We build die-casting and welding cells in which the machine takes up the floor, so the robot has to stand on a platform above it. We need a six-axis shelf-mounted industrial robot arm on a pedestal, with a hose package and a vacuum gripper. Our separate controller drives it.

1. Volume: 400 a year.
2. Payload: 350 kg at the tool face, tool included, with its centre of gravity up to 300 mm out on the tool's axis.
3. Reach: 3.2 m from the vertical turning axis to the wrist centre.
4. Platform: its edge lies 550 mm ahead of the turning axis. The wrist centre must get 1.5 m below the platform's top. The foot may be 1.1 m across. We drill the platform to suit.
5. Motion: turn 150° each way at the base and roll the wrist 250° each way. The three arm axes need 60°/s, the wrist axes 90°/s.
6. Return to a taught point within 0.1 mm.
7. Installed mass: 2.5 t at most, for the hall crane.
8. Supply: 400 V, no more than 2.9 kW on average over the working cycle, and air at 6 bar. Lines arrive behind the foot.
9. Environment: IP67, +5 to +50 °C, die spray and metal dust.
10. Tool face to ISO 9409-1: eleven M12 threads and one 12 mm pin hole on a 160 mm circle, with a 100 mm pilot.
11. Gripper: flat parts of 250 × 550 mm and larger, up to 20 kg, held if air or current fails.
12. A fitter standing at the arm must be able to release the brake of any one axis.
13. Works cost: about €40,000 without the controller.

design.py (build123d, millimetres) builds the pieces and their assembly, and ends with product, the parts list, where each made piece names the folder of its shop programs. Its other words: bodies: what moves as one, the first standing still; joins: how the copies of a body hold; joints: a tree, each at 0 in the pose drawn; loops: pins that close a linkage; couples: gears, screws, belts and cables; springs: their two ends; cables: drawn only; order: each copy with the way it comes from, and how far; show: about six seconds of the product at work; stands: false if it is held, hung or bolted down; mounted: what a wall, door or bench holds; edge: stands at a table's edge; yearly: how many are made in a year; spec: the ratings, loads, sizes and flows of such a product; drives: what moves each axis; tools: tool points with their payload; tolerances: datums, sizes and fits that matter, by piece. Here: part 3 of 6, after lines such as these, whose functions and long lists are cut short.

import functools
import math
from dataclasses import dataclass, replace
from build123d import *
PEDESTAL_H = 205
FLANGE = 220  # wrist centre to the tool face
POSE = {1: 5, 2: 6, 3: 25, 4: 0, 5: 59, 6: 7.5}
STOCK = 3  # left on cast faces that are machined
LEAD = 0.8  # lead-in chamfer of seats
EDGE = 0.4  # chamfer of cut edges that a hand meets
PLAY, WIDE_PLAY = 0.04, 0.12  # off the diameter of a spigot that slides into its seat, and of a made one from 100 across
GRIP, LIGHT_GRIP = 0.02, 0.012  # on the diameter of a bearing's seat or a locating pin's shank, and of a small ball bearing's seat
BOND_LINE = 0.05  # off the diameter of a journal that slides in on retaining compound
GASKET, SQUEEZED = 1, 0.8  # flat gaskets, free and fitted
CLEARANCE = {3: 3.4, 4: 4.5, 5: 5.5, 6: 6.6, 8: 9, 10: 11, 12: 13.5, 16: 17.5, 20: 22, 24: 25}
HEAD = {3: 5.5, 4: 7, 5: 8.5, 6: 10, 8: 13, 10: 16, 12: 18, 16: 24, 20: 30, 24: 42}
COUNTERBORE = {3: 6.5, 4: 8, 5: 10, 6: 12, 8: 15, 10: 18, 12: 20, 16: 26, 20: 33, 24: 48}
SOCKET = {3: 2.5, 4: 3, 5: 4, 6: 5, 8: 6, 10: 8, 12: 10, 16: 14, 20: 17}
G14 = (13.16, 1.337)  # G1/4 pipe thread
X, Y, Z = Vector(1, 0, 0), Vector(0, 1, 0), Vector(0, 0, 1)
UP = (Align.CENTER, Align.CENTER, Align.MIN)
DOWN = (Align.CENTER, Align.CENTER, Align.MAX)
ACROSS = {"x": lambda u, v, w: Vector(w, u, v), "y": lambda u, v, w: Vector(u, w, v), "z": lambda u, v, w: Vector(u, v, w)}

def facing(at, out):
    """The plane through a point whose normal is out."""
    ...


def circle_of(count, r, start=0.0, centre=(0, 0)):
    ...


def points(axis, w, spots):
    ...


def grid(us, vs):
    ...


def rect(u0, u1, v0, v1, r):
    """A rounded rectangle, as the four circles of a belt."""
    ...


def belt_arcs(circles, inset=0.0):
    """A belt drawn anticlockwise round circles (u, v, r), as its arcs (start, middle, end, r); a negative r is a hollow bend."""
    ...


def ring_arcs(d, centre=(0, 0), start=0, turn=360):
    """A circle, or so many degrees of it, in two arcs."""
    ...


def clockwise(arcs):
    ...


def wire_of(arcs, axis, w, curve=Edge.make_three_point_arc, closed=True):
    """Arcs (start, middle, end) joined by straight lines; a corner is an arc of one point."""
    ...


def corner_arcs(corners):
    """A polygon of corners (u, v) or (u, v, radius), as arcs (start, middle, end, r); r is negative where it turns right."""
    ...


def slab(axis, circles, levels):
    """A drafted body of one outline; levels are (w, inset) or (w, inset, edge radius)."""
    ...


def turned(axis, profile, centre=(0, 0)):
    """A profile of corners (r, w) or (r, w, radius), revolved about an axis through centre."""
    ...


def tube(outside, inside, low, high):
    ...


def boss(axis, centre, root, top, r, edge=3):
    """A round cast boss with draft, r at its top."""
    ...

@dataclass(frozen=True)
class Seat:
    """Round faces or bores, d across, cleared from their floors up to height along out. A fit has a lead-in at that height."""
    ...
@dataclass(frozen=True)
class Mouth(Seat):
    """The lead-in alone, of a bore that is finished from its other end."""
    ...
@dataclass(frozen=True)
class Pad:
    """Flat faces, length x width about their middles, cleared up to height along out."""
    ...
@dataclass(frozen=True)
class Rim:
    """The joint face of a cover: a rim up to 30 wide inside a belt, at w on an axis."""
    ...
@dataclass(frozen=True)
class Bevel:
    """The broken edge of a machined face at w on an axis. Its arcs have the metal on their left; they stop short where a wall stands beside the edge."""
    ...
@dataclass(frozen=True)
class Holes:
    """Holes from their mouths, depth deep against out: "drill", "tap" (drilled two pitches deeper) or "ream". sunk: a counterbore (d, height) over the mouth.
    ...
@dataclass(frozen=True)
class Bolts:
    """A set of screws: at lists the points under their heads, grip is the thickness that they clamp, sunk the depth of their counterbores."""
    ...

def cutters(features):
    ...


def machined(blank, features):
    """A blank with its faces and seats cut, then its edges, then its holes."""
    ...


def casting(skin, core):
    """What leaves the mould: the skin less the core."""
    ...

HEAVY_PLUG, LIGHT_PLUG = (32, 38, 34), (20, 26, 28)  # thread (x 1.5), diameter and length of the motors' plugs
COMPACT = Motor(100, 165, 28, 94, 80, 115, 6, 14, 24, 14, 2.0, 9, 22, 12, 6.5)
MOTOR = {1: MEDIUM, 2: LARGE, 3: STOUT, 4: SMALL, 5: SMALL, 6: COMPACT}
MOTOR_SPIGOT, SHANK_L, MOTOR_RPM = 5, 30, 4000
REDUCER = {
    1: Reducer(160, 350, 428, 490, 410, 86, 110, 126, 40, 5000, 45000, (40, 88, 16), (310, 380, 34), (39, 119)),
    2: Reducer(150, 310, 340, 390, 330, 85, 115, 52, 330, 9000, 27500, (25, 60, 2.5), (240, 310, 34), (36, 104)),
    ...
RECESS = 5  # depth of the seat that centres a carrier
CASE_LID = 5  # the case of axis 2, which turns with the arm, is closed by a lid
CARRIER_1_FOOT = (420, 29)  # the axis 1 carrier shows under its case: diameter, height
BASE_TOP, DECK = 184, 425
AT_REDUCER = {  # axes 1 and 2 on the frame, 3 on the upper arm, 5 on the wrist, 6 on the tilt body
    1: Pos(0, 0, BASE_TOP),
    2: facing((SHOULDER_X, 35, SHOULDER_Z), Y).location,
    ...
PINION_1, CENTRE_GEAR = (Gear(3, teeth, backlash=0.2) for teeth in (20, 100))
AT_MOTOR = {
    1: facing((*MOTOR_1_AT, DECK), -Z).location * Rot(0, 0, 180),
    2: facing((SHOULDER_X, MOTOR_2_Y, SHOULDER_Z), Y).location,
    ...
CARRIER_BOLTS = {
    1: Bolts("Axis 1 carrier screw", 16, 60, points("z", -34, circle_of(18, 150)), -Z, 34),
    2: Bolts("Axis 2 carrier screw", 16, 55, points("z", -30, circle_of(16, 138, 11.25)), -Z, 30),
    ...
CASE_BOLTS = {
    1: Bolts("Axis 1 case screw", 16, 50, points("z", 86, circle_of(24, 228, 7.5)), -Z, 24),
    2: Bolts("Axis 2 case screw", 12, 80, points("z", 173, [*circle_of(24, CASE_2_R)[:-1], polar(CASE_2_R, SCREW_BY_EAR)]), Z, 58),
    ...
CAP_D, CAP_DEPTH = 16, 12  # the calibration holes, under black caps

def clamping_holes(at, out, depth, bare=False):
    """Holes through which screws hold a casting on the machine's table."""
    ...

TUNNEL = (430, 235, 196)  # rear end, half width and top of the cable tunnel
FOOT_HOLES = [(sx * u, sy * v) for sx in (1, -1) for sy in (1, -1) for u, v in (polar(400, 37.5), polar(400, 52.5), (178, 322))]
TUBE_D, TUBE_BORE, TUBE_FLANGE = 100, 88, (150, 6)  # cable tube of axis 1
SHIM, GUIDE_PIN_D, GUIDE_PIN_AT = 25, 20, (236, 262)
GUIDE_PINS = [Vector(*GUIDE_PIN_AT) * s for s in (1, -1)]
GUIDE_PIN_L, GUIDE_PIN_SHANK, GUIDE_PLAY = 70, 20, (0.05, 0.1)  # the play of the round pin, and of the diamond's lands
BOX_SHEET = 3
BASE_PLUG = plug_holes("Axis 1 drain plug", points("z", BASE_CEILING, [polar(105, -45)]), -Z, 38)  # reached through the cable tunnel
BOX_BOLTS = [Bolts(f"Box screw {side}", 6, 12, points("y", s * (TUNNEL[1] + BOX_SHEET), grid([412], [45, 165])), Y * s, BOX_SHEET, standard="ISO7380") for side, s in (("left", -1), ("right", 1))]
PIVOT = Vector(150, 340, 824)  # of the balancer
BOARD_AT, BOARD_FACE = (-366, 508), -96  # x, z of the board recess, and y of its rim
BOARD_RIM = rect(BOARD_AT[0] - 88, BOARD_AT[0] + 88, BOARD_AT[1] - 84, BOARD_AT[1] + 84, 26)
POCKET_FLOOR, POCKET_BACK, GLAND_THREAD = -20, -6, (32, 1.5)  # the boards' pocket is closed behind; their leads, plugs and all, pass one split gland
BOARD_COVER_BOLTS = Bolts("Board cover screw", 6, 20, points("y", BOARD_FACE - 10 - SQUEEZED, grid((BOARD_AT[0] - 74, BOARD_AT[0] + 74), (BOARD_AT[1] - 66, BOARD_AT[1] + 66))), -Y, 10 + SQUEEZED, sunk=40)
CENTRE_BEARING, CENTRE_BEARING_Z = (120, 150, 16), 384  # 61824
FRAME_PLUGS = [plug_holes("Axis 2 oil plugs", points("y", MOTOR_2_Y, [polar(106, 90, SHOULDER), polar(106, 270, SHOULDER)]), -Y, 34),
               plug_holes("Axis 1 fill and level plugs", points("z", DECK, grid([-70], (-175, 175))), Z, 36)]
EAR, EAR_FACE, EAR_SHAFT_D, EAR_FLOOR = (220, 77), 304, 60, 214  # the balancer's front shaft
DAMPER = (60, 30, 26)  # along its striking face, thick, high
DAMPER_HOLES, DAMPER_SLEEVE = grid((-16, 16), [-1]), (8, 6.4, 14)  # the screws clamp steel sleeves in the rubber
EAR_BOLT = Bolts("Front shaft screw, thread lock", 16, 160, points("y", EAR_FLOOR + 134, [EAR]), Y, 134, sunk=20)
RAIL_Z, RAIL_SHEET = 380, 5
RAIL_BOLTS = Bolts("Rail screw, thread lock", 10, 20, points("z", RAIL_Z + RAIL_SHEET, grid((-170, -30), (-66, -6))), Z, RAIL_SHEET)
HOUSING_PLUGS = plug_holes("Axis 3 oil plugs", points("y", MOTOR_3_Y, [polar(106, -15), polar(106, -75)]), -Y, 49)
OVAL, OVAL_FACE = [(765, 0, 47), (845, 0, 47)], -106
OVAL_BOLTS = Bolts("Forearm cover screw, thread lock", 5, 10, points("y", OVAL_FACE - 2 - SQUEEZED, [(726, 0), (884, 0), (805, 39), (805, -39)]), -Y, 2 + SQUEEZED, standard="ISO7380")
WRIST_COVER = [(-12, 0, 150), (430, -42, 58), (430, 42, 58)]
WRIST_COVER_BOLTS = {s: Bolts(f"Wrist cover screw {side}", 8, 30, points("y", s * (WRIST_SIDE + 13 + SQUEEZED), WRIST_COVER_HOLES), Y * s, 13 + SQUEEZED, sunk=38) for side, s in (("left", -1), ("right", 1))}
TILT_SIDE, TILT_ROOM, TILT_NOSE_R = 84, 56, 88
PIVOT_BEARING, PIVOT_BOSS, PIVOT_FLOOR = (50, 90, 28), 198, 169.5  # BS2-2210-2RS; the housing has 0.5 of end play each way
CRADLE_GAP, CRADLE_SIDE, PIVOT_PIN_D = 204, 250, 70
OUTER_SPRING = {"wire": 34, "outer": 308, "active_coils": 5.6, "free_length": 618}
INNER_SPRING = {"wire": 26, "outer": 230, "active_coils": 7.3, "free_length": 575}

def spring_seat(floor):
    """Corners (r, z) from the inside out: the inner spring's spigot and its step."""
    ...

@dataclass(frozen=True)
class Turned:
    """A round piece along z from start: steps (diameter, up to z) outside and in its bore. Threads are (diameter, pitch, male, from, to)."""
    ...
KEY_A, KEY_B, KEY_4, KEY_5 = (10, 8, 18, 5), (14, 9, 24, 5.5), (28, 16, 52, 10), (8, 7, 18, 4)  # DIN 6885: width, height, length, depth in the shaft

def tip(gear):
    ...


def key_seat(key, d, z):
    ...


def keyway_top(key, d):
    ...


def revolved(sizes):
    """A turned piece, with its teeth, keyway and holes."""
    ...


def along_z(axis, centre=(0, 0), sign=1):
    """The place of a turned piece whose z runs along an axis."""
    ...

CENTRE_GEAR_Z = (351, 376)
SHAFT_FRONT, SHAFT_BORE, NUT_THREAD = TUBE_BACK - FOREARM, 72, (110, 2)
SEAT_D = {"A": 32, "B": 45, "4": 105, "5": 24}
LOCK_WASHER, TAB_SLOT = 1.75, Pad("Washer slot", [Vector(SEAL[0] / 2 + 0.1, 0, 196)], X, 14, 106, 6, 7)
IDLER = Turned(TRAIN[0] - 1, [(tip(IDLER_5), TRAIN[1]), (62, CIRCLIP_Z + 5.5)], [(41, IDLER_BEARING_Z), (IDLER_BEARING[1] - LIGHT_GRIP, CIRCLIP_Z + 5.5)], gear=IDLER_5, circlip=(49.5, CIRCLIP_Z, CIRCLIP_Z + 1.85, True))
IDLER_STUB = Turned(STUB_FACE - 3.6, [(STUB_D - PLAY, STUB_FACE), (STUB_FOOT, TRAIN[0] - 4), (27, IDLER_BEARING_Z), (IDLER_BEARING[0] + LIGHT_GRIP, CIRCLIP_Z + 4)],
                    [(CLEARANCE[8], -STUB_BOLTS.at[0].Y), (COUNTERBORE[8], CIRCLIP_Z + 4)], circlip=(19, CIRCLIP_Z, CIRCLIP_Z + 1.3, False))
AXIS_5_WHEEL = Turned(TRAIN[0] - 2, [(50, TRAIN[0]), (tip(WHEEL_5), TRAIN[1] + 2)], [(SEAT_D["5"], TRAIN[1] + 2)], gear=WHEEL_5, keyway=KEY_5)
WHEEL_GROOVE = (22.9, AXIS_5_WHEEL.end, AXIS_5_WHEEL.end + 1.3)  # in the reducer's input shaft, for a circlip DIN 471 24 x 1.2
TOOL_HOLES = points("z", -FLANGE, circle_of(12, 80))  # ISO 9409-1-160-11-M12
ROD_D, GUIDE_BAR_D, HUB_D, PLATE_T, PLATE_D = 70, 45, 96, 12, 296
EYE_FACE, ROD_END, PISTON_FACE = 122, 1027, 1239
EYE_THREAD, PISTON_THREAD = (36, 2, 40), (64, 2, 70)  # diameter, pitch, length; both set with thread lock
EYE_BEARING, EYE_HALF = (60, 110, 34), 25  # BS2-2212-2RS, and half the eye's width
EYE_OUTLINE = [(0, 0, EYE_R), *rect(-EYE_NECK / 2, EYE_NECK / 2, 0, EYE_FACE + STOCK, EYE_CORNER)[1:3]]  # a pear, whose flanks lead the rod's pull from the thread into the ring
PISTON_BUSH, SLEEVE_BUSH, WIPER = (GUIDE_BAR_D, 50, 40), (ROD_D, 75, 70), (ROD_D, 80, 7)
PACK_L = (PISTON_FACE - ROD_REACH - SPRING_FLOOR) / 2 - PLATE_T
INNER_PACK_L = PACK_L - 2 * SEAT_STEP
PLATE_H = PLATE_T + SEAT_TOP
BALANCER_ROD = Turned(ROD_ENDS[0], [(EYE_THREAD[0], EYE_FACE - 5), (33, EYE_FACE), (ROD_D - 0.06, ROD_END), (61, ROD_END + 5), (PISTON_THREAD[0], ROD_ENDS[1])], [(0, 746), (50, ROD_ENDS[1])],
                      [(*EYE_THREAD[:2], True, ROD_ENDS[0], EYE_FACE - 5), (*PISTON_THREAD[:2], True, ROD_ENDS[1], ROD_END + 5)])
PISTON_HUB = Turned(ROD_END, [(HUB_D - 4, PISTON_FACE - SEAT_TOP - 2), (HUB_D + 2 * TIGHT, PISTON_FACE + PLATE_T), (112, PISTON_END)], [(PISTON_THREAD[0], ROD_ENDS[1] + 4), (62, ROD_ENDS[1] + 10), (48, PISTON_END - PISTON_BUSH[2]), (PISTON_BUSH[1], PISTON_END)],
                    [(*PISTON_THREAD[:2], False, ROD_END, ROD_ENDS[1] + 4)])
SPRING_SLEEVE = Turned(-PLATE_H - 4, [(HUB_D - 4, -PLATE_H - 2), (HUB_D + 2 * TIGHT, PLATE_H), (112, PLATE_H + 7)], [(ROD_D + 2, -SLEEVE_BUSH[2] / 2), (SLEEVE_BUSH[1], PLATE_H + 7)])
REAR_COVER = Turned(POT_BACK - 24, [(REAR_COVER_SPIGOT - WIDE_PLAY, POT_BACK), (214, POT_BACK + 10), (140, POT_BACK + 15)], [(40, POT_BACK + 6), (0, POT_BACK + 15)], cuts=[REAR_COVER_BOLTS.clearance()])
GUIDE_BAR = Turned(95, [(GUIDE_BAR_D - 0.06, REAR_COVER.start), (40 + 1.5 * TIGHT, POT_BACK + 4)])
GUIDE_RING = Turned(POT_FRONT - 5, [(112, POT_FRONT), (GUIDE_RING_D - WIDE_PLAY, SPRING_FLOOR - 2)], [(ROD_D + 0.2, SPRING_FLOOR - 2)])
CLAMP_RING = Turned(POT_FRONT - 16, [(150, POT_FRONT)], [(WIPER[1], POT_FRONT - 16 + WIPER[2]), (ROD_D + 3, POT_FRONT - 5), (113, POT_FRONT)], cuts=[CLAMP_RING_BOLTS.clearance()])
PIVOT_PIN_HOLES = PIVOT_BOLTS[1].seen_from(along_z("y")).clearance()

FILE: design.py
PIVOT_PIN = Turned(PIVOT_FLOOR + 0.5, [(PIVOT_BEARING[0] - BOND_LINE, PIVOT_BOSS), (60, CRADLE_GAP), (PIVOT_PIN_D - PLAY, CRADLE_SIDE), (116, CRADLE_SIDE + 15)],
                   cuts=[PIVOT_PIN_HOLES, Mouth("Counterbores", [p + Z * PIVOT_PIN_HOLES.sunk[1] for p in PIVOT_PIN_HOLES.at], Z, PIVOT_PIN_HOLES.sunk[0], 0)])
EYE_SIDES = (PIVOT.Y - EYE_BEARING[2] / 2, PIVOT.Y + EYE_BEARING[2] / 2)
FRONT_SHAFT = Turned(EAR_FLOOR + 1, [(EAR_SHAFT_D - PLAY, EYE_SIDES[0] - 2), (EYE_BEARING[0] + GRIP, EYE_SIDES[1]), (72, EYE_SIDES[1] + 14)], [(CLEARANCE[16], EAR_BOLT.at[0].Y), (COUNTERBORE[16], EYE_SIDES[1] + 14)])
EYE_SPACER = Turned(EAR_FACE, [(72, EYE_SIDES[0])], [(EAR_SHAFT_D + 0.5, EYE_SIDES[0])])
EYE_CUTS = [
    Seat("Side face", [Y * EYE_HALF], Y, 154, 18),
    Seat("Bearing seat", [Y * (-EYE_BEARING[2] / 2)], Y, EYE_BEARING[1], EYE_HALF + EYE_BEARING[2] / 2, fit=True),
    Bevel("Side face", "y", EYE_HALF, Y, ring_arcs(146.3, start=162, turn=216), closed=False),
    Seat("Rod face", [Z * EYE_FACE], Z, 90, 6),
    Holes("Rod thread", [Z * EYE_FACE], Z, EYE_THREAD[0], EYE_THREAD[2] + 3, "tap", fine=EYE_THREAD[1]),
]


@functools.cache
def rod_eye_skin():
    with BuildPart() as skin:
        add(slab("y", EYE_OUTLINE, [(-EYE_HALF - STOCK, 1, 3), (0, 0), (EYE_HALF + STOCK, 1, 3)]))
    return skin.part


@functools.cache
def rod_eye_core():
    return turned("y", [(0, -40), (49, -40), (49, 40), (0, 40)])


def make_rod_eye():
    return machined(casting(rod_eye_skin, rod_eye_core), EYE_CUTS)


def make_balancer_rod():
    return revolved(BALANCER_ROD)


def make_piston_hub():
    return revolved(PISTON_HUB)


def make_spring_sleeve():
    return revolved(SPRING_SLEEVE)


def make_balancer_cover():
    return revolved(REAR_COVER)


def make_guide_bar():
    return revolved(GUIDE_BAR)


def make_guide_ring():
    return revolved(GUIDE_RING)


def make_clamp_ring():
    return revolved(CLAMP_RING)


def make_pivot_pin():
    return revolved(PIVOT_PIN)


def make_front_shaft():
    return revolved(FRONT_SHAFT)


def make_eye_spacer():
    return revolved(EYE_SPACER)


@functools.cache
def spring_plate_skin():
    """Its flat back lies on z = 0."""
    return turned("z", [(0, -STOCK), (PLATE_D / 2, -STOCK), (PLATE_D / 2 - 0.5, PLATE_T, 2), *spring_seat(PLATE_T)[:1:-1], (0, PLATE_H)])


@functools.cache
def spring_plate_core():
    r, run_out = HUB_D / 2 - STOCK, HUB_D / 2 + 2
    return turned("z", [(0, -30), (r, -30), (r, PLATE_H - 7), (run_out, PLATE_H - 7), (run_out, PLATE_H + 30), (0, PLATE_H + 30)])


SPRING_PLATE_CUTS = [Seat("Back face", [Vector()], -Z, PLATE_D + 8, 6), Seat("Hub seat", [Z * (PLATE_H - 6)], -Z, HUB_D, PLATE_H - 6, fit=True)]


def make_spring_plate():
    return machined(casting(spring_plate_skin, spring_plate_core), SPRING_PLATE_CUTS)


def coil(spring, length):
    with BuildPart() as pack:
        Cylinder(spring["outer"] / 2, length, align=UP)
        Hole(spring["outer"] / 2 - spring["wire"])
    return pack.part


def make_outer_spring():
    return coil(OUTER_SPRING, PACK_L)


def make_inner_spring():
    return coil(INNER_SPRING, INNER_PACK_L)


def make_damper():
    (length, thick, high), r, seat = DAMPER, (DAMPER_SLEEVE[0] - 0.3) / 2, DAMPER_SLEEVE[2]
    with BuildPart() as damper:
        add(slab("z", rect(-length / 2, length / 2, 2 - thick / 2, 2 + thick / 2, 5), [(0, 0), (high, 1, 2)]))
        add([turned("z", [(0, -1), (r, -1), (r, seat), (6, seat), (6.4, high + 1), (0, high + 1)], spot) for spot in DAMPER_HOLES], mode=Mode.SUBTRACT)
    return damper.part


# ---------------------------------------------------------------- plates
@dataclass(frozen=True)
class Plate:
    """A flat piece from z = 0 up. Its outline and windows are lists of arcs; spots are round holes (x, y, d)."""
    thick: float
    outline: list
    spots: list = ()
    windows: list = ()
    cuts: list = ()  # drilled, tapped and reamed afterwards


def slot(start, end, width):
    return belt_arcs([(*start, width / 2), (*end, width / 2)])


def spots_for(bolts, d=None):
    return [(p.X, p.Y, d or CLEARANCE[bolts.size]) for p in bolts.at]


def flat(sizes):
    with BuildPart() as plate:
        extrude(Face(wire_of(sizes.outline, "z", 0)), amount=sizes.thick, dir=Z)
        openings = [Solid.extrude(Face(wire_of(arcs, "z", 0)), Z * sizes.thick) for arcs in sizes.windows]
        openings += [Solid.make_cylinder(d / 2, sizes.thick, Plane((x, y, 0))) for x, y, d in sizes.spots]
        if openings or sizes.cuts:
            add([*openings, *cutters(sizes.cuts)], mode=Mode.SUBTRACT)
    return plate.part


def brushed(blank, thick, shortest=0):
    """Sheet that is too large for the tumbler: the edges of its outline and openings are broken on both faces, but for small round holes and short cuts in corners."""
    across = lambda edge: abs(edge.length - thick) < 1e-3
    with BuildPart() as sheet:
        add(blank)
        cut_faces = [face for face in sheet.faces() if any(map(across, face.edges())) and face.area > shortest * thick]
        chamfer([edge for face in cut_faces for edge in face.edges() if not across(edge) and not (edge.is_closed and edge.radius < 10)], EDGE)
    return sheet.part


# pedestal
PEDESTAL_D, SHELL_T, RING_T, TOP_T, FACED = 900, 12, 20, 40, 2  # the shims' seats are faced after welding
SHELL_H, PLATES_D, TOP_OPENING = PEDESTAL_H - SHIM - TOP_T + FACED - RING_T, PEDESTAL_D - 14, 560
ON_FLOOR = Rot(0, 0, -POSE[1])
ANCHORS, ANCHOR_WAY = circle_of(8, 405, 22.5), 52  # M24; drill and socket reach each through a hole in the top
FLOOR_RING = Plate(RING_T, ring_arcs(PLATES_D), [(0, 0, 700), *((*p, 26) for p in ANCHORS)])  # the shell stands on it

TOP_CLAMPING = clamping_holes(points("z", TOP_T, circle_of(4, 320)), Z, TOP_T + 1)
SHIM_SEATS = Pad("Shim seats", points("z", TOP_T - FACED, grid((-250, 250), (-284, 284))), Z, 240, 176, 6)
ANCHORS_IN_SEATS = {ANCHORS[1]: 345, ANCHORS[2]: 334, ANCHORS[5]: 165, ANCHORS[6]: 154}  # and where the edge on the seat begins
PEDESTAL_TOP = Plate(TOP_T, ring_arcs(PLATES_D), [(0, 0, TOP_OPENING), *((*p, ANCHOR_WAY) for p in ANCHORS)], cuts=[
    TOP_CLAMPING, SHIM_SEATS, *(Bevel("Opening", "z", z, out, ring_arcs(TOP_OPENING, turn=-360)) for z, out in ((0, -Z), (TOP_T, Z))),
    Holes("Foot threads", points("z", TOP_T - FACED, FOOT_HOLES), Z, 24, TOP_T + 4, "tap"), Holes("Guide pin holes", [p + Z * (TOP_T - FACED) for p in GUIDE_PINS], Z, GUIDE_PIN_D, GUIDE_PIN_SHANK, "ream"),
    Bevel("Rim", "z", TOP_T, Z, ring_arcs(PLATES_D)), *(Bevel("Rim at a shim seat", "z", TOP_T - FACED, Z, ring_arcs(PLATES_D, start=34 + 90 * k, turn=22), closed=False) for k in range(4)),
    *(Bevel("Shim seat", "z", TOP_T, Z, clockwise(belt_arcs([(p.X + u, p.Y + v, r) for u, v, r in SHIM_SEATS.outline()]))) for p in SHIM_SEATS.at),
    *(Bevel("Anchor hole", "z", TOP_T, Z, ring_arcs(ANCHOR_WAY, p, turn=-360)) for p in ANCHORS),
    *(Bevel("Anchor hole in a shim seat", "z", TOP_T - FACED, Z, ring_arcs(ANCHOR_WAY, p, start, -139), closed=False) for p, start in ANCHORS_IN_SEATS.items())])
FOOT_SHIM = Plate(SHIM, belt_arcs([(*FOOT_HOLES[0], 40), (*FOOT_HOLES[1], 40), (*FOOT_HOLES[2], 40), (*GUIDE_PIN_AT, 40)]), [(*p, 26) for p in FOOT_HOLES[:3]] + [(*GUIDE_PIN_AT, 22)])
AT_SHIMS = [Pos(0, 0, -SHIM), Rot(0, 0, 180) * Pos(0, 0, -SHIM), Rot(180, 0, 0), Rot(0, 180, 0)]
PEDESTAL_BLOCK = Plate(35, belt_arcs(rect(-55, 55, -30, 30, 8)))
AT_BLOCKS = [Rot(0, 0, angle) * Pos(70, -398, FACED - SHIM) for angle in (0, 90, 180, 270)]


def make_pedestal_shell():
    with BuildPart() as shell:
        Cylinder(PEDESTAL_D / 2, SHELL_H, align=UP)
        chamfer(shell.edges().filter_by(GeomType.CIRCLE), EDGE)
        Hole(PEDESTAL_D / 2 - SHELL_T)
    return shell.part


def make_floor_ring():
    return flat(FLOOR_RING)


def make_pedestal_top():
    return machined(flat(replace(PEDESTAL_TOP, cuts=())), PEDESTAL_TOP.cuts)


def make_foot_shim():
    return flat(FOOT_SHIM)


def make_pedestal_block():
    return flat(PEDESTAL_BLOCK)


# connector box
BOX_FRONT, BOX_UNDER = 392, 12
HOOD_SIDE = [(BOX_FRONT, BOX_UNDER), (605, BOX_UNDER), (605, 138), (646, 180), (646, TUNNEL[2] + BOX_SHEET), (BOX_FRONT, TUNNEL[2] + BOX_SHEET)]
PANEL_X, PANEL_TOP, PANEL_EARS, TRAY_FRONT = 540, 194, (24, 188, 580), TUNNEL[0] + 1  # ears: from z, to z, to x
PANEL_BOLTS = [Bolts(f"Panel screw {side}", 6, 16, points("y", s * (TUNNEL[1] + BOX_SHEET), grid([566], [45, 165])), Y * s, BOX_SHEET, standard="ISO7380") for side, s in (("left", -1), ("right", 1))]
HEAVY_SOCKET, LIGHT_SOCKET, SOCKET_FLANGE = (56, 64, 49), (36, 50, 38), 4  # diameter, side of the flange and pitch of its screws; the flanges' thickness
SOCKET_SIZES = (HEAVY_SOCKET, LIGHT_SOCKET, LIGHT_SOCKET)
POWER_AT, SIGNAL_AT, AIR_AT = (140, 106), (125, 46), (125, 166)
SOCKETS = points("x", PANEL_X + BOX_SHEET, [POWER_AT, SIGNAL_AT, AIR_AT])
SOCKET_HOLES = [Holes("Socket hole", [p], X, d + 0.5, BOX_SHEET + 1) for p, (d, _, _) in zip(SOCKETS, SOCKET_SIZES)]
SOCKET_BOLTS = Bolts("Socket screw", 4, 12, [p + Vector(SOCKET_FLANGE, u * pitch, v * pitch) for p, (_, _, pitch) in zip(SOCKETS, SOCKET_SIZES) for u, v in grid((-0.5, 0.5), (-0.5, 0.5))], X, SOCKET_FLANGE, standard="ISO7380")
EARTH_BOLT = Bolts("Earth screw", 6, 16, [Vector(PANEL_X + BOX_SHEET + 1, 190, 45)], X, 1, standard="ISO7380")  # with a lug on each side of the panel, on spots left bare
PANEL_HOLES = [bolts.clearance(bolts.grip, BOX_SHEET) for bolts in (*PANEL_BOLTS, SOCKET_BOLTS, EARTH_BOLT)]


def bent(axis, corners, thick, low, high):
    """Sheet along a path of corners (u, v) that turns left, from low to high on an axis; the path is its outer face."""
    ways = [(Vector(*b) - Vector(*a)).normalized() for a, b in zip(corners, corners[1:])]
    lefts = [Z.cross(way) * thick for way in ways]
    inner = [Vector(*p) + shift for p, shift in zip(corners, [lefts[0], *(a + b for a, b in zip(lefts, lefts[1:])), lefts[-1]])]
    rounded = lambda path, r: [(p[0], p[1], r * (0 < k < len(path) - 1)) for k, p in enumerate(path)]
    section = corner_arcs([*rounded(corners, 2 * thick), *rounded([(p.X, p.Y) for p in inner], thick)[::-1]])
    return Solid.extrude(Face(wire_of(section, axis, low)), ACROSS[axis](0, 0, high - low))


def make_box_hood():
    y, z = TUNNEL[1] + BOX_SHEET, TUNNEL[2] + BOX_SHEET
    with BuildPart() as hood:
        add(bent("x", [(y, BOX_UNDER), (y, z), (-y, z), (-y, BOX_UNDER)], BOX_SHEET, BOX_FRONT, HOOD_SIDE[3][0]))
        extrude(Face(wire_of(corner_arcs(HOOD_SIDE), "y", -y)), amount=2 * y, dir=Y, mode=Mode.INTERSECT)
        add(cutters(bolts.clearance() for bolts in (*BOX_BOLTS, *PANEL_BOLTS)), mode=Mode.SUBTRACT)
    return brushed(hood.part, BOX_SHEET)


def make_connector_panel():
    y, low, high, rear = TUNNEL[1], *PANEL_EARS
    with BuildPart() as panel:
        add(bent("y", [(TRAY_FRONT, BOX_UNDER), (PANEL_X + BOX_SHEET, BOX_UNDER), (PANEL_X + BOX_SHEET, PANEL_TOP)], BOX_SHEET, 2 * BOX_SHEET - y, y - 2 * BOX_SHEET))
        add(bent("z", [(rear, y), (PANEL_X, y), (PANEL_X, -y), (rear, -y)], BOX_SHEET, low, high))
        add(cutters([*SOCKET_HOLES, *PANEL_HOLES]), mode=Mode.SUBTRACT)
    return brushed(panel.part, BOX_SHEET, 60)


# covers of sheet, and gaskets; each lies with its z along -y
def gasket(circles, width, bolts):
    return Plate(GASKET, belt_arcs(circles), spots_for(bolts.seen_from(along_z("y", sign=-1))), [belt_arcs(circles, width)])


FOREARM_COVER = Plate(2, belt_arcs(OVAL), spots_for(OVAL_BOLTS.seen_from(along_z("y", sign=-1))))
FOREARM_GASKET = gasket(OVAL, 16, OVAL_BOLTS)
WRIST_GASKET = gasket(WRIST_COVER, 20, WRIST_COVER_BOLTS[-1])
BOARD_GASKET = gasket(BOARD_RIM, 22, BOARD_COVER_BOLTS)


def make_forearm_cover():
    return flat(FOREARM_COVER)


def make_forearm_gasket():
    return flat(FOREARM_GASKET)


def make_wrist_gasket():
    return flat(WRIST_GASKET)


def make_board_gasket():
    return flat(BOARD_GASKET)


# ---------------------------------------------------------------- board cover and boards; z runs outward from the cover's joint face
AT_BOARDS = facing((BOARD_AT[0], BOARD_FACE - SQUEEZED, BOARD_AT[1]), -Y).location
BOARD_OUTLINE = rect(-88, 88, -84, 84, 26)
COVER_TOP, COVER_ROOF, BOSS_FOOT = 40, 34, 25
BUTTONS = [(-51, 43), (-34, 43), (-17, 43), (2, 21), (2, -5), (2, -31)]
BUTTON_D, BREATHER_AT = 9, (-43, -17)
BUTTON_SEAT, SWITCH_H = COVER_TOP - 1.6, 5  # the seats are machined, so that each button stands 0.5 over its switch
BOARD_POSTS = [(50, 46), (50, -46), (-50, -46), (-50, 20)]
BOARD_EDGE, BOARD_T = rect(-60, 60, -56, 56, 5), 1.6
STANDOFF_L, BATTERY_STANDOFF_L = 25, 15  # between the boards stands the brakes' inlet plug, 16.5 high, with the bend of its wires
BRAKE_PLUGS, BRAKE_INLET = [(36, 35 - 14 * k) for k in range(6)], (23, -46)
RESOLVER_PLUGS, LINK_PLUG, BATTERY_PLUG = [(-40, 39 - 10 * k) for k in range(6)], (-36, -44), (-8, -46)
BRAKE_BOARD_Z = BOSS_FOOT - BOARD_T
MEASURING_BOARD_Z = BRAKE_BOARD_Z - STANDOFF_L
BATTERY_Z = MEASURING_BOARD_Z - BOARD_T - BATTERY_STANDOFF_L
BOARD_BOLTS = Bolts("Board screw", 3, 6, points("z", MEASURING_BOARD_Z - BOARD_T, BOARD_POSTS[2:]), -Z, BOARD_T)
BATTERY_BOLTS = Bolts("Battery screw", 3, 6, points("z", BATTERY_Z - 1.5, BOARD_POSTS[:1]), -Z, 1.5)
# The brake board's sockets lie between the boards. A short loom, plugged in on the bench, brings them out to one socket beside the battery
LOOM_BOLT = Bolts("Brake socket screw", 3, 8, points("z", BATTERY_Z - 3, BOARD_POSTS[1:2]), -Z, 3)
LOOM_SOCKET, LOOM_AT, LOOM_PLUG_L = (19, 36), (-47, BATTERY_Z - 17), 12  # from x to x; y and z of its middle; what stands out of the plug
BOARD_COVER_CUTS = [
    Rim("Joint face", "z", 0, -Z, BOARD_OUTLINE),
    Seat("Board bosses", points("z", BOSS_FOOT, BOARD_POSTS), -Z, 20, 3),
    Holes("Standoff threads", points("z", BOSS_FOOT, BOARD_POSTS), -Z, 3, 8, "tap"),
    BOARD_COVER_BOLTS.seen_from(AT_BOARDS).clearance(bare=True),
    Holes("Button holes", points("z", BUTTON_SEAT, BUTTONS), Z, BUTTON_D, 7, sunk=(14, 3)),
    Holes("Breather thread", points("z", BUTTON_SEAT, [BREATHER_AT]), Z, 12, 12, "tap", sunk=(20, 3), fine=1.5),
]


@functools.cache
def board_cover_skin():
    return slab("z", BOARD_OUTLINE, [(-STOCK, 0), (COVER_TOP, 3, 6)])


@functools.cache
def board_cover_core():
    with BuildPart() as core:
        add(slab("z", BOARD_OUTLINE, [(-15, 8.5), (COVER_ROOF, 11, 3)]))
        add([slab("z", [(x, y, 12), (1.3 * x, 1.3 * y, 24)], [(-20, 0), (COVER_TOP, -2)]) for x, y, _ in BOARD_COVER_BOLTS.seen_from(AT_BOARDS).at], mode=Mode.SUBTRACT)
        add([boss("z", spot, COVER_TOP, BOSS_FOOT - 2, 4.5, 1) for spot in BOARD_POSTS] + [boss("z", BREATHER_AT, COVER_TOP, 30, 11, 1)], mode=Mode.SUBTRACT)
    return core.part


def make_board_cover():
    return machined(casting(board_cover_skin, board_cover_core), BOARD_COVER_CUTS)


def board(posts):
    return flat(Plate(BOARD_T, belt_arcs(BOARD_EDGE), [(x, y, 3.2) for x, y in posts]))


MEASURING_POSTS = [(x, -y) for x, y in BOARD_POSTS]  # this board lies face down


def make_brake_release_board():
    return board(BOARD_POSTS)


def make_measuring_board():
    return board(MEASURING_POSTS)


# ---------------------------------------------------------------- hose package on the upper arm
# The hose slides in its trumpets, and the arch beside the gear case pays out what the wrist takes. As in any cell with an outside hose, the controller keeps
# axes 4 and 6 to the turns that the job needs; the bare robot has the whole ranges.
CLAMP_RISE, CLAMP_BORE, CLAMP_PITCH = 65, 84, 44
AT_HOSE_CLAMPS = [Pos(x, y, z) * Rot(0, 0, angle) for x, y, z, angle in (
    (-352, -428, RAIL_Z, 7), (-620, -146, RAIL_Z + RAIL_SHEET, 180), (-356, -128, RAIL_Z + RAIL_SHEET, 184), (-490, -422, RAIL_Z, 0))]
CLAMP_BOLTS = Bolts("Hose clamp screw, thread lock", 8, 16, [(at * Pos(0, y, -RAIL_SHEET)).position for at in AT_HOSE_CLAMPS for y in (-CLAMP_PITCH / 2, CLAMP_PITCH / 2)], -Z, RAIL_SHEET)
BRACKET_BOLTS = Bolts("Bracket screw", 10, 25, points("z", RAIL_Z - RAIL_SHEET, [(-448, -174), (-527, -174)]), -Z, RAIL_SHEET)
HOSE_RAIL = Plate(RAIL_SHEET, belt_arcs(rect(-680, 20, -190, 15, 8)), spots_for(RAIL_BOLTS) + spots_for(BRACKET_BOLTS) + spots_for(CLAMP_BOLTS)[2:6], [slot((-390, y), (-255, y), 16) for y in (-84, -36)])
HOSE_BRACKET = Plate(RAIL_SHEET, corner_arcs([(-519, -466, 8), (-326, -470, 8), (-311, -223, 8), (-396, -155, 8), (-576, -153, 8), (-587, -283, 8), (-518, -384, 8)]),
                     spots_for(BRACKET_BOLTS) + spots_for(CLAMP_BOLTS)[:2] + spots_for(CLAMP_BOLTS)[6:], [slot((-455, -412), (-455, -352), 22)])


def make_hose_rail():
    return brushed(flat(HOSE_RAIL), RAIL_SHEET)


def make_hose_bracket():
    return brushed(flat(HOSE_BRACKET), RAIL_SHEET)


# ---------------------------------------------------------------- gripper
TOOL_SHEET, ADAPTER_T, POST_L, CUP_PLATE_T = 6, 20, 84, 8
TOOL_PLATE_R, TOOL_ARM, TAB_X, TAB_H = 150, 36, 261, 58
ADAPTER_Z = -FLANGE - TOOL_SHEET - ADAPTER_T
CUP_PLATE_Z = ADAPTER_Z - POST_L - CUP_PLATE_T
CUPS, STEM_L, STEM_D = grid((-70, 70), (-202.5, -67.5, 67.5, 202.5)), 74, 22
POST_HOLES, ADAPTER_HOLES = [TOOL_HOLES[k] for k in (2, 4, 8, 10)], [TOOL_HOLES[k] for k in (1, 5, 7, 11)]
POST_BOLTS = Bolts("Gripper screw", 12, 140, [Vector(p.X, p.Y, CUP_PLATE_Z) for p in POST_HOLES], -Z, -FLANGE - CUP_PLATE_Z)
ADAPTER_BOLTS = Bolts("Adapter screw", 12, 45, [Vector(p.X, p.Y, ADAPTER_Z) for p in ADAPTER_HOLES], -Z, TOOL_SHEET + ADAPTER_T)
STEM_BOLTS = Bolts("Stem screw, thread lock", 8, 20, points("z", CUP_PLATE_Z + CUP_PLATE_T, CUPS), Z, CUP_PLATE_T)
EJECTOR_AT, EJECTOR = (108, 0), (70, 96, 50)
EJECTOR_BOLTS = Bolts("Ejector screw, thread lock", 6, 16, points("z", CUP_PLATE_Z, grid([EJECTOR_AT[0]], (-30, 30))), -Z, CUP_PLATE_T)
AT_TOOL_CLAMP = Plane((TAB_X, 0, TAB_H - 24 - FLANGE - TOOL_SHEET), x_dir=Z, z_dir=X).location
TOOL_CLAMP_BOLTS = Bolts("Tool clamp screw, thread lock", 8, 16, points("z", -TOOL_SHEET, grid([0], (-CLAMP_PITCH / 2, CLAMP_PITCH / 2))), -Z, TOOL_SHEET).moved(AT_TOOL_CLAMP)
# The tool plate and its hose meet the wrist below -120 and above +95 degrees of axis 5; the bare flange has the whole range.
TOOL_SPOTS = [*spots_for(POST_BOLTS), *spots_for(ADAPTER_BOLTS), (0, 0, 60), (TOOL_HOLES[0].X, 0, 12.5)]
ARM_ROOT = math.sqrt(TOOL_PLATE_R ** 2 - TOOL_ARM ** 2)
TOOL_DISC = ((ARM_ROOT, TOOL_ARM), (-TOOL_PLATE_R, 0), (ARM_ROOT, -TOOL_ARM), TOOL_PLATE_R)
ADAPTER_PLATE = Plate(ADAPTER_T, ring_arcs(250), TOOL_SPOTS)
CUP_PLATE = Plate(CUP_PLATE_T, corner_arcs([(-92, -225, 16), (92, -225, 16), (92, -70, 16), (146, -50, 16), (146, 50, 16), (92, 70, 16), (92, 225, 16), (-92, 225, 16)]),
                  [*spots_for(POST_BOLTS), *spots_for(STEM_BOLTS), *spots_for(EJECTOR_BOLTS), (0, 0, 70)], [belt_arcs(rect(-44, 44, y - 45, y + 45, 12)) for y in (-148, 148)])
GRIPPER_POST = Turned(0, [(36, POST_L)], [(CLEARANCE[12], POST_L)])
PORT_Z, PORT = 26, (10, 1)
CUP_STEM = Turned(0, [(STEM_D, STEM_L)], [(G14[0], 11), (11.8, 14), (6, PORT_Z + 8), (0, STEM_L - 19), (6.8, STEM_L - 15), (8, STEM_L)], [(*G14, False, 0, 11), (8, 1.25, False, STEM_L, STEM_L - 15)],
                  cuts=[Holes("Vacuum port", [Vector(STEM_D / 2 - 2.8, 0, PORT_Z)], X, PORT[0], 7, "tap", sunk=(14, 4), fine=PORT[1])])
AT_STEMS = [Pos(x, y, CUP_PLATE_Z - STEM_L) for x, y in CUPS]


def make_tool_plate():
    under = -FLANGE - TOOL_SHEET
    with BuildPart() as plate:
        add(flat(Plate(TOOL_SHEET, [TOOL_DISC], TOOL_SPOTS)).moved(Pos(0, 0, under)))
        add(bent("y", [(ARM_ROOT, under), (TAB_X, under), (TAB_X, under + TAB_H)], TOOL_SHEET, -TOOL_ARM, TOOL_ARM))
        add(cutters([TOOL_CLAMP_BOLTS.clearance()]), mode=Mode.SUBTRACT)
    return brushed(plate.part, TOOL_SHEET)


def make_adapter_plate():
    return flat(ADAPTER_PLATE)


def make_cup_plate():
    return brushed(flat(CUP_PLATE), CUP_PLATE_T)


def make_gripper_post():
    return revolved(GRIPPER_POST)


def make_cup_stem():
    return revolved(CUP_STEM)


# ---------------------------------------------------------------- bought: servo motors
CORD, GROOVE = 3, (4.2, 2.3)  # O-rings; width and depth of their grooves
PLUG_PITCH, ANGLED_PLUG = 1.5, (90, 30)  # motor 6's plug reaches out through the trunnion: its length, and that of its outlet


def groove(ring, z):
    """For an O-ring of that bore, under a face that looks up from z or over one that looks down."""
    return tube(ring + CORD + GROOVE[0], ring + CORD - GROOVE[0], z - GROOVE[1], z + GROOVE[1])


def motor_inside(motor):
    """Stator diameter, rotor diameter, and the ends of the stack."""
    return round(0.9 * motor.side), round(0.56 * motor.side), -round(0.73 * motor.length), -motor.flange - 20


def socket_face(motor):
    return Vector(motor.side / 2 + (5 if motor is COMPACT else 10), 0, -motor.socket)


def socket_thread(motor):
    return Holes("Socket", [socket_face(motor)], X, motor.plug[0], 8, fine=PLUG_PITCH)


@functools.cache
def motor_housing(motor):
    half, back, cap_r = motor.side / 2, -motor.length, 0.385 * motor.side
    core_r, corner_r = motor.pcd / 2 - HEAD[motor.screw] / 2 - 1.5, motor.pcd / 2 + 1.2 * motor.screw
    flat_half = motor.pcd / 2 * math.sqrt(0.5) - HEAD[motor.screw] / 2 - 2
    with BuildPart() as housing:
        Box(motor.side, motor.side, motor.flange, align=DOWN)
        Cylinder(corner_r, motor.flange, align=DOWN, mode=Mode.INTERSECT)
        for inset, low, high in ((0, -motor.flange - 22, -motor.flange), (3, back + 42, -motor.flange - 22), (0, back, back + 42)):
            with BuildSketch(Plane.XY.offset(low)):
                Circle(min(core_r, half - inset - 0.5))
                for turn in (0, 90):
                    RectangleRounded(motor.side - 2 * inset, 2 * (flat_half - 2 * inset), 4, rotation=turn)
            extrude(amount=high - low)
        add(turned("z", [(0, back - motor.cap), (cap_r - 2, back - motor.cap, 6), (cap_r, back), (0, back)]))
        add(turned("z", [(0, 0), ((motor.pilot - PLAY) / 2, 0), ((motor.pilot - PLAY) / 2, MOTOR_SPIGOT - LEAD), (motor.pilot / 2 - LEAD, MOTOR_SPIGOT), (0, MOTOR_SPIGOT)]))
        pad = motor.plug[1] / 2 + 4
        add(slab("x", rect(-pad, pad, -motor.socket - pad, -motor.socket + pad, 5), [(half - 4, 0), (socket_face(motor).X, 0)]))
        if motor.plug == HEAVY_PLUG:  # the socket stands on a lid with four screws
            add(slab("x", rect(-44, 44, 1 - motor.socket - pad, pad - 1 - motor.socket, 6), [(half - 4, 0), (half + 4, 0, 1)]))
            add([turned("x", [(0, half), (4.5, half), (4.5, half + 7, 1), (0, half + 7)], (y, z - motor.socket)) for y, z in grid((-35, 35), (-14, 14))])
        r, shaft = motor_inside(motor)[0] / 2, motor.shaft / 2 + 0.1
        room = turned("z", [(0, 6), (shaft, 6), (shaft, -motor.flange), (r, -motor.flange), (r, back + 8), (shaft, back + 8), (shaft, back - 2), (cap_r - 8, back - 2), (cap_r - 8, back - motor.cap + 4), (0, back - motor.cap + 4)])
        add([room, groove(motor.pilot + 4, 0), *cutters([motor.bolts(0, Location()).clearance(), socket_thread(motor)])], mode=Mode.SUBTRACT)
    return housing.part


@functools.cache
def motor_stator(motor):
    outside, rotor, low, high = motor_inside(motor)
    r, gap = outside / 2, rotor / 2 + 0.7
    return turned("z", [(gap, low), (gap + 4, low), (gap + 4, low - 10, 3), (r - 6, low - 10, 3), (r - 6, low), (r, low), (r, high), (r - 6, high), (r - 6, high + 14, 3), (gap + 4, high + 14, 3), (gap + 4, high), (gap, high)])


@functools.cache
def motor_rotor(motor):
    _, rotor, low, high = motor_inside(motor)
    shaft, tail, floor, collar = motor.shaft / 2, -motor.length - 20, motor.nose - SHANK_L - 2, -motor.flange - 0.1
    with BuildPart() as body:
        add(turned("z", [(0, tail), (shaft, tail), (shaft, 8.1 - motor.length), (shaft + 3, 8.1 - motor.length), (shaft + 3, low), (rotor / 2, low), (rotor / 2, high), (shaft + 3, high), (shaft + 3, collar), (shaft, collar),
                         (shaft, motor.nose), (motor.shank / 2 + LEAD, motor.nose), (motor.shank / 2, motor.nose - LEAD), (motor.shank / 2, floor), (0, floor)]))
        with Locations((0, 0, floor)):
            Box(keyway_top(motor.key, motor.shank), motor.key[0], motor.nose - floor, align=(Align.MIN, Align.CENTER, Align.MIN), mode=Mode.SUBTRACT)
    return body.part


@functools.cache
def motor_brake(motor):
    outside, _, low, _ = motor_inside(motor)
    return tube(outside - 10, motor.shaft + 7, 8 - motor.length, low - 14)


@functools.cache
def motor_resolver(motor):
    return tube(0.5 * motor.side, motor.shaft + 1, -motor.length - 20, -motor.length - 2)


def motor_plug(sizes):
    thread_d, d, length = sizes
    return turned("z", [(0, -7), (thread_d / 2, -7), (thread_d / 2, 0), (d / 2, 0), (d / 2, 12), (d / 2 - 2, 12), (d / 2 - 2, length - 6), (d / 2 - 5, length), (0, length)])


def make_angled_plug():
    (thread_d, d, _), (length, outlet) = LIGHT_PLUG, ANGLED_PLUG
    with BuildPart() as plug:
        add(turned("z", [(0, -7), (thread_d / 2, -7), (thread_d / 2, 0), (d / 2, 0), (d / 2, length + 13, 4), (0, length + 13)]))
        add(turned("x", [(0, 0), (10, 0), (10, outlet - 4), (8, outlet), (0, outlet)], (0, length)))
    return plug.part


# ---------------------------------------------------------------- bought: reducers
REDUCER_RINGS = {1: (134, 420), 2: (240, 336), 3: (252, 296), 5: (134, 171)}  # bores of the O-rings in the carrier's face, and in the flange's face or, on axis 5, round the case
CASE_RING_5 = 26  # its place along that case
OIL_WAYS, DRAIN_RING = {1: BASE_PLUG, 2: FRAME_PLUGS[0], 3: HOUSING_PLUGS}, 20  # the drain of axis 1 has an O-ring of its own


def waist(gear):
    return round(0.4 * gear.length), round(0.62 * gear.length)


def case_waist(gear):
    """Corners (r, z) of the case's bore, downward: the ring of pins, and the main bearings' seats on both sides of it."""
    bore, (low, high) = gear.carrier / 2 + 0.2, waist(gear)
    if not gear.main:
        return [(bore, high - 0.2), (bore - 5, high - 0.2), (bore - 5, low + 0.2), (bore, low + 0.2)]
    (inside, outside, width), (front, back) = gear.main, gear.rows
    seat, pins = outside / 2, (inside + outside) / 4 + 0.2
    return [(seat, back), (pins, back), (pins, front + width), (seat, front + width), (seat, front - 1), (bore, front - 1)]


def carrier_waist(gear, end):
    """Corners (r, z) of the carrier's outside, upward: its discs, and the main bearings' journals between their shoulders."""
    r, (low, high) = (gear.carrier - PLAY) / 2, waist(gear)
    if not gear.main:
        return [(r, low), (r - 5, low), (r - 5, high), (r, high), (r, end)]
    (inside, outside, width), (front, back) = gear.main, gear.rows
    journal, discs = inside / 2, (inside + outside) / 4
    return [(r, front - 1), (discs, front - 1), (discs, front), (journal, front), (journal, front + width + 0.5), (discs, front + width + 0.5),
            (discs, back - 0.5), (journal, back - 0.5), (journal, back + width), (discs, back + width), (discs, end)]


def case_threads(axis):
    return CASE_BOLTS[axis].tapped(REDUCER[axis].back - REDUCER[axis].front - 3) if CASE_BOLTS[axis].at[0].Z > REDUCER[axis].length else None


def carrier_threads(axis):
    return CARRIER_BOLTS[axis].tapped() if CARRIER_BOLTS[axis].at[0].Z < 0 else None


def reducer_case(axis):
    gear = REDUCER[axis]
    bore, inside, start = gear.carrier / 2 + 0.2, case_waist(gear), CARRIER_1_FOOT[1] + 2 if axis == 1 else RECESS + 3
    body, pilot, mouth = (gear.body - PLAY) / 2, (gear.pilot - PLAY) / 2, inside[0][0]
    back = [(0, gear.length), (0, gear.length - CASE_LID), (mouth, gear.length - CASE_LID)] if axis == 2 else [(mouth, gear.length)]
    with BuildPart() as case:
        add(turned("z", [(bore, start), (body - LEAD, start), (body, start + LEAD), (body, gear.front), (gear.flange / 2, gear.front), (gear.flange / 2, gear.back), (pilot, gear.back), (pilot, gear.length - LEAD), (pilot - LEAD, gear.length),
                         *back, *inside]))
        holes = case_threads(axis) or CASE_BOLTS[axis].clearance(depth=gear.back - gear.front)
        grooves = [tube(gear.body + 2, gear.body - 2 * GROOVE[1], CASE_RING_5 - GROOVE[0] / 2, CASE_RING_5 + GROOVE[0] / 2)] if axis == 5 else [groove(ring, gear.back) for ring in REDUCER_RINGS.get(axis, ())[1:]]
        add([*holes.solids(), *grooves], mode=Mode.SUBTRACT)
    return case.part


def reducer_carrier(axis):
    gear = REDUCER[axis]
    r, end = (gear.carrier - PLAY) / 2, gear.length - 1 - CASE_LID * (axis == 2)
    foot = [((CARRIER_1_FOOT[0] - PLAY) / 2, 0), ((CARRIER_1_FOOT[0] - PLAY) / 2, CARRIER_1_FOOT[1]), (r, CARRIER_1_FOOT[1])] if axis == 1 else [(r - LEAD, 0), (r, LEAD)]
    bore, floor = gear.bore / 2, 0 if axis < 5 else 14  # the wrist's carriers are closed
    mouth = [(bore - 2, end), (bore - 2, end - 6), (bore, end - 6)] if axis == 5 else [(bore, end)]
    with BuildPart() as carrier:
        add(turned("z", [*foot, *carrier_waist(gear, end), *mouth, (bore, floor), *[(0, floor), (0, 0)] * (axis >= 5)]))
        holes = carrier_threads(axis) or CARRIER_BOLTS[axis].clearance()
        oil = [tube(10, 0, -1, gear.length).moved(Pos((AT_REDUCER[axis].inverse() * Pos(p)).position.project_to_plane(Plane.XY))) for p in OIL_WAYS[axis].at] if axis in OIL_WAYS else []
        oil += [groove(DRAIN_RING, 0).moved(Pos(p.X, p.Y)) for p in BASE_PLUG.at if axis == 1]
        add([*holes.solids(), *oil, *(groove(ring, 0) for ring in REDUCER_RINGS.get(axis, ())[:1])], mode=Mode.SUBTRACT)
    return carrier.part


def reducer_input(axis):
    """The input gear, with its shank for the motor or the wheel that drives it."""
    gear, motor = REDUCER[axis], MOTOR[axis]
    d, nose = gear.bore - 0.2, (AT_REDUCER[axis].inverse() * AT_MOTOR[axis] * Pos(0, 0, motor.nose)).position.Z
    if axis == 1:
        top = CENTRE_BEARING_Z + CENTRE_BEARING[2] - BASE_TOP
        steps = [(d, CENTRE_GEAR_Z[0] - BASE_TOP), (tip(CENTRE_GEAR), CENTRE_GEAR_Z[1] - BASE_TOP), (128, top - CENTRE_BEARING[2]), (CENTRE_BEARING[0], top)]
        return revolved(Turned(10, steps, [(TUBE_D + 4, top)], gear=CENTRE_GEAR))
    if axis == 5:
        seat = key_seat(KEY_5, SEAT_D["5"], (AXIS_5_WHEEL.start + AXIS_5_WHEEL.end) / 2 - TILT_SIDE)
        steps = [(d, gear.length - 7.2), (d - 3.9, AXIS_5_WHEEL.start - TILT_SIDE), (SEAT_D["5"] - BOND_LINE, AXIS_5_WHEEL.end + 4 - TILT_SIDE)]
        return revolved(Turned(14.2, steps, cuts=[seat], circlip=(WHEEL_GROOVE[0], *(z - TILT_SIDE for z in WHEEL_GROOVE[1:]), False)))
    if axis == 6:
        return revolved(Turned(14.2, [(d, round(nose)), (motor.shank + GRIP, round(nose) + SHANK_L)], cuts=[key_seat(motor.key, motor.shank, round(nose) + SHANK_L / 2)]))
    return revolved(Turned(round(nose) - SHANK_L, [(motor.shank + GRIP, round(nose)), (d, gear.length - 6)], cuts=[key_seat(motor.key, motor.shank, round(nose) - SHANK_L / 2)]))


# ---------------------------------------------------------------- bought: standard parts
BUTTON_HEAD = {4: (7.6, 2.2), 5: (9.5, 2.75), 6: (10.5, 3.3)}


@functools.cache
def screw(standard, size, length):
    r, end = size / 2, min(0.12 * size, 0.6)
    shank = [(0, -length), (r - end, -length), (r, end - length), (r, 0)]
    with BuildPart() as bolt:
        if standard == "ISO4017":
            add(turned("z", [*shank, (0, 0)]))
            with BuildSketch():
                RegularPolygon(0.75 * size, 6, major_radius=False)
            extrude(amount=0.625 * size)
        else:
            d, high = BUTTON_HEAD[size] if standard == "ISO7380" else (HEAD[size], size)
            crown = [(d / 2, 0.15 * high), (0.45 * d, 0.4 * high), (0.25 * d, high)] if standard == "ISO7380" else [(d / 2, 0.9 * high), (0.44 * d, high)]
            add(turned("z", [*shank, (d / 2, 0), *crown, (0, high)]))
            with BuildSketch(Plane.XY.offset(high)):
                RegularPolygon(SOCKET[size] / 2 * (0.8 if standard == "ISO7380" else 1), 6, major_radius=False)
            extrude(amount=-0.55 * high, mode=Mode.SUBTRACT)
    return bolt.part


@functools.cache
def nut(size):
    """ISO 10511, with its nylon insert."""
    flats, body, high = {4: (7, 3.2, 5), 6: (10, 5.2, 7), 10: (16, 8.4, 11.4)}[size]
    with BuildPart() as lock:
        with BuildSketch():
            RegularPolygon(flats / 2, 6, major_radius=False)
        extrude(amount=body)
        add(turned("z", [(0, body), (0.47 * flats, body), (0.4 * flats, high), (0, high)]))
        Hole(size / 2)
    return lock.part


@functools.cache
def dowel(d, length):
    r, end = d / 2, d / 10
    return turned("z", [(0, 0), (r - end, 0), (r, end), (r, length - end), (r - end, length), (0, length)])


def locating_pin(d, length, shank, play=PLAY, diamond=False):
    """Its shank is pressed in (H7/p6); above that it is thinner by its play. A diamond pin, the second of a pair, touches on two narrow lands only, and leaves room along x, toward the round one."""
    with BuildPart() as pin:
        add(dowel(d + GRIP, length))
        with BuildSketch(Plane.XY.offset(shank)):
            Circle(d)
            with BuildSketch(mode=Mode.SUBTRACT):
                Circle((d - play) / 2)
                if diamond:
                    Polygon((0.36 * d, 0), (0, 0.72 * d), (-0.36 * d, 0), (0, -0.72 * d), mode=Mode.INTERSECT)
        extrude(amount=length, mode=Mode.SUBTRACT)
    return pin.part


def pin_places(mouths, out, depth):
    """At the floors of two holes, with x along the line between them."""
    return [Plane(p - out * depth, mouths[1] - mouths[0], out).location for p in mouths]


@functools.cache
def bearing_ring(sizes, outer, taper=0):
    """A bearing stands on z = 0; a taper bearing's rings part on a cone that opens downward."""
    bore, outside, width = (size / 2 for size in sizes)
    part = bore + 0.32 * (outside - bore) + 0.3 * outer
    edge, corner = (outside, -0.6) if outer else (bore, 0.6)
    return turned("z", [(edge, 0.6), (edge + corner, 0), (part + taper, 0), (part, 2 * width), (edge + corner, 2 * width), (edge, 2 * width - 0.6)])


@functools.cache
def shaft_seal(sizes):
    """The air side lies on z = 0."""
    r, room, width = sizes[0] / 2, (sizes[1] - sizes[0]) / 2, sizes[2]
    ring = [(0.93, 0), (1, 0.1), (1, 0.9), (0.93, 1), (0.76, 1), (0.72, 0.28)]
    lip = [(0.3, 0.28), (0.3, 0.95), (0.23, 0.95), (0, 0.72), (0.2, 0.28), (0.22, 0)]
    return turned("z", [(r + a * room, b * width) for a, b in ring] + [(r + a * width, b * width) for a, b in lip])


@functools.cache
def o_ring(bore):
    return Solid.make_torus((bore + CORD) / 2, CORD / 2)


@functools.cache
def parallel_key(sizes):
    width, height, length, _ = sizes
    with BuildPart() as key:
        with BuildSketch():
            SlotOverall(length, width)
        extrude(amount=height)
        chamfer(key.faces().sort_by(Axis.Z)[0].edges() + key.faces().sort_by(Axis.Z)[-1].edges(), 0.3 if width < 10 else 0.5)
    return key.part


def make_lock_nut():
    with BuildPart() as nut:
        add(turned("z", [(55, 0), (61, 0), (61, 1), (66, 1), (72.5, 4), (72.5, 19), (55, 19)]))
        with PolarLocations(72.5, 4):
            Box(12, 12, 40, mode=Mode.SUBTRACT)
    return nut.part

def make_lock_washer():
    """Its inner tab lies in the shaft's slot, and one outer tab is bent into the nut."""
    dish = [(55.2, 0), (61, 0), (66, 0.8), (77, 5.5)]
    with BuildPart() as washer:
        add(turned("z", [*dish, *((r, z + LOCK_WASHER) for r, z in dish[::-1])]))
        with Locations((TAB_SLOT.at[0].X + 0.3, 0, 0)):
            Box(6, TAB_SLOT.length - 0.2, LOCK_WASHER, align=(Align.MIN, Align.CENTER, Align.MIN))
        with Locations((67.8, 0, 2)):
            Box(LOCK_WASHER, 11.8, 10, align=UP)
    return washer.part


def shaft_circlip(groove_d, lug, back):
    """DIN 471, 1.2 thick, as it sits on its groove's floor."""
    inner, thick, hole, wide, gap = groove_d / 2, 1.2, 2, 4, 3.6
    across = (gap + wide) / 2
    with BuildPart() as ring:
        with BuildSketch() as flat:
            with Locations((0, 0.2 * back)):
                Circle(inner + 0.8 * back)
            with Locations((-across, -0.6 * inner), (across, -0.6 * inner)):
                Rectangle(wide, inner + lug, align=(Align.CENTER, Align.MAX))
            Circle(inner + lug, mode=Mode.INTERSECT)
            Circle(inner, mode=Mode.SUBTRACT)
            Rectangle(gap, inner + 2 * lug, align=(Align.CENTER, Align.MAX), mode=Mode.SUBTRACT)
            fillet(flat.vertices(), 0.15 * back)
            with Locations(*grid((-across, across), [-math.sqrt((inner + lug - hole) ** 2 - across ** 2)])):
                Circle(hole / 2, mode=Mode.SUBTRACT)
        extrude(amount=thick)
    return ring.part


def make_shaft_circlip():
    return shaft_circlip(IDLER_STUB.circlip[0], 4, 2.6)


def make_wheel_circlip():
    return shaft_circlip(WHEEL_GROOVE[0], 4.4, 3)


def make_bore_circlip():
    """DIN 472 47 x 1.75, as it presses on its groove's floor."""
    outer, thick, lug, back, hole, gap = IDLER.circlip[0] / 2, 1.75, 6.4, 4.4, 2.5, 7.3
    reach, across = outer - lug + hole, gap / 2 + hole
    turn = math.asin(across / reach)
    with BuildPart() as ring:
        with BuildSketch() as flat:
            Circle(outer + back)
            with Locations((0, -0.2 * back)):
                Circle(outer - 0.8 * back, mode=Mode.SUBTRACT)
            with Locations(Rot(0, 0, math.degrees(turn)) * Pos(-gap / 4, -outer)):
                Rectangle(2 * hole + gap / 2, 2 * lug)
            mirror(about=Plane.YZ)
            Circle(outer, mode=Mode.INTERSECT)
            Rectangle(gap, 2 * outer, align=(Align.CENTER, Align.MAX), mode=Mode.SUBTRACT)
            fillet(flat.vertices(), 0.2 * back)
            with Locations(*grid((-across, across), [-reach * math.cos(turn)])):
                Circle(hole / 2, mode=Mode.SUBTRACT)
        extrude(amount=thick)
    return ring.part


def make_rod_wiper():
    r, outside, width = WIPER[0] / 2, WIPER[1] / 2, WIPER[2]
    return turned("z", [(r, -3), (r + 1.2, -3), (r + 3, 0), (outside, 0), (outside, width), (r + 1.5, width), (r + 1.5, 1)])


WRIST_CABLE_D, WRIST_CABLE_AT = 12, (8, -8)


def make_cable_seal():
    """A hub round the cables, a web, and a rim that the bore squeezes by a sixth."""
    r = SHAFT_BORE / 2
    with BuildPart() as seal:
        add(turned("z", [(0, 0), (18, 0), (18, 24), (r - 5, 24), (r - 5, 0), (r + 1, 0), (r + 1, 22), (r - 1, 30), (0, 30)]))
        with Locations(*grid([0], WRIST_CABLE_AT)):
            Hole(WRIST_CABLE_D / 2 + 0.1)
    return seal.part


@functools.cache
def make_oil_plug():
    with BuildPart() as plug:
        add(turned("z", [(0, -12), (7, -12), (8, -11), (8, 0), (10.5, 0), (10.5, 3), (0, 3)]))
        with BuildSketch(Plane.XY.offset(3)):
            RegularPolygon(4, 6, major_radius=False)
        extrude(amount=-7.5, mode=Mode.SUBTRACT)
    return plug.part


def make_calibration_cap():
    return turned("z", [(0, -CAP_DEPTH), (CAP_D / 2 - 0.5, -CAP_DEPTH), (CAP_D / 2 + 0.15, 2 - CAP_DEPTH), (CAP_D / 2 + 0.15, 0), (18, 0), (18, 14, 5), (0, 14)])


def make_stud_knob():
    return turned("z", [(0, -12), (4, -12), (4, 0), (19, 0), (19, 10, 3), (0, 10)])


def make_button():
    r, tip, barb = BUTTON_D / 2, BOSS_FOOT + SWITCH_H + 0.5 - BUTTON_SEAT, COVER_ROOF - 0.1 - BUTTON_SEAT
    return turned("z", [(0, tip), (2.5, tip), (2.5, barb - 1.5), (r - 0.3, barb - 1.5), (r + 0.6, barb), (r, barb), (r, 0), (6, 0), (6, 4.5, 2), (0, 4.5)])


def make_breather():
    return turned("z", [(0, -6), (6, -6), (6, 0), (8.5, 0), (8.5, 6, 2), (0, 6)])


GLAND_H, BOARD_BUNDLE = 30, 16


def make_cable_gland():
    with BuildPart() as gland:
        for low, high in ((0, 7), (11, 23)):
            with BuildSketch(Plane.XY.offset(low)):
                RegularPolygon(18, 6, major_radius=False)
            extrude(amount=high - low)
        add(turned("z", [(0, -9), (GLAND_THREAD[0] / 2, -9), (GLAND_THREAD[0] / 2, 12), (17.5, 12), (17.5, GLAND_H, 4), (0, GLAND_H)]))
        Hole(BOARD_BUNDLE / 2 + 0.2)
    return gland.part


def standoff(length):
    with BuildPart() as post:
        with BuildSketch():
            RegularPolygon(2.75, 6, major_radius=False, rotation=30)
        extrude(amount=length)
        Cylinder(1.5, 6, align=DOWN)
        with Locations((0, 0, length)):
            Hole(1.5, 6)
    return post.part


def make_battery():
    x, y = BOARD_POSTS[0]
    with BuildPart() as battery:
        add(slab("z", rect(x - 20, x + 6, -y - 6, y + 6, 5), [(BATTERY_Z - 1.5, 0), (BATTERY_Z, 0)]))
        add(slab("z", rect(x - 33, x + 5, -36, 36, 6), [(BATTERY_Z - 37, 0, 5), (BATTERY_Z - 1, 0)]))
        add(cutters([BATTERY_BOLTS.clearance(), LOOM_BOLT.clearance()]), mode=Mode.SUBTRACT)
    return battery.part


def loom_shell(inset, start, end):
    y, z = LOOM_AT
    return slab("x", rect(y - 6, y + 6, z - 14, z + 14, 3), [(start, inset), (end, inset)])


def make_brake_socket():
    """Its foot lies along the battery's side, which keeps it from turning."""
    (mouth, back), under = LOOM_SOCKET, LOOM_BOLT.at[0].Z
    with BuildPart() as shell:
        add([loom_shell(0, mouth, back), slab("z", rect(mouth + 3, BOARD_POSTS[1][0] + 5, LOOM_AT[0] - 5, -36.1, 1), [(under - 1, 0), (under + 1.5, 0)])])
        add([loom_shell(1.5, mouth, mouth + 9), *Seat("Screw seat", LOOM_BOLT.at, -Z, 7, 2).solids(), *LOOM_BOLT.clearance().solids()], mode=Mode.SUBTRACT)
    return shell.part
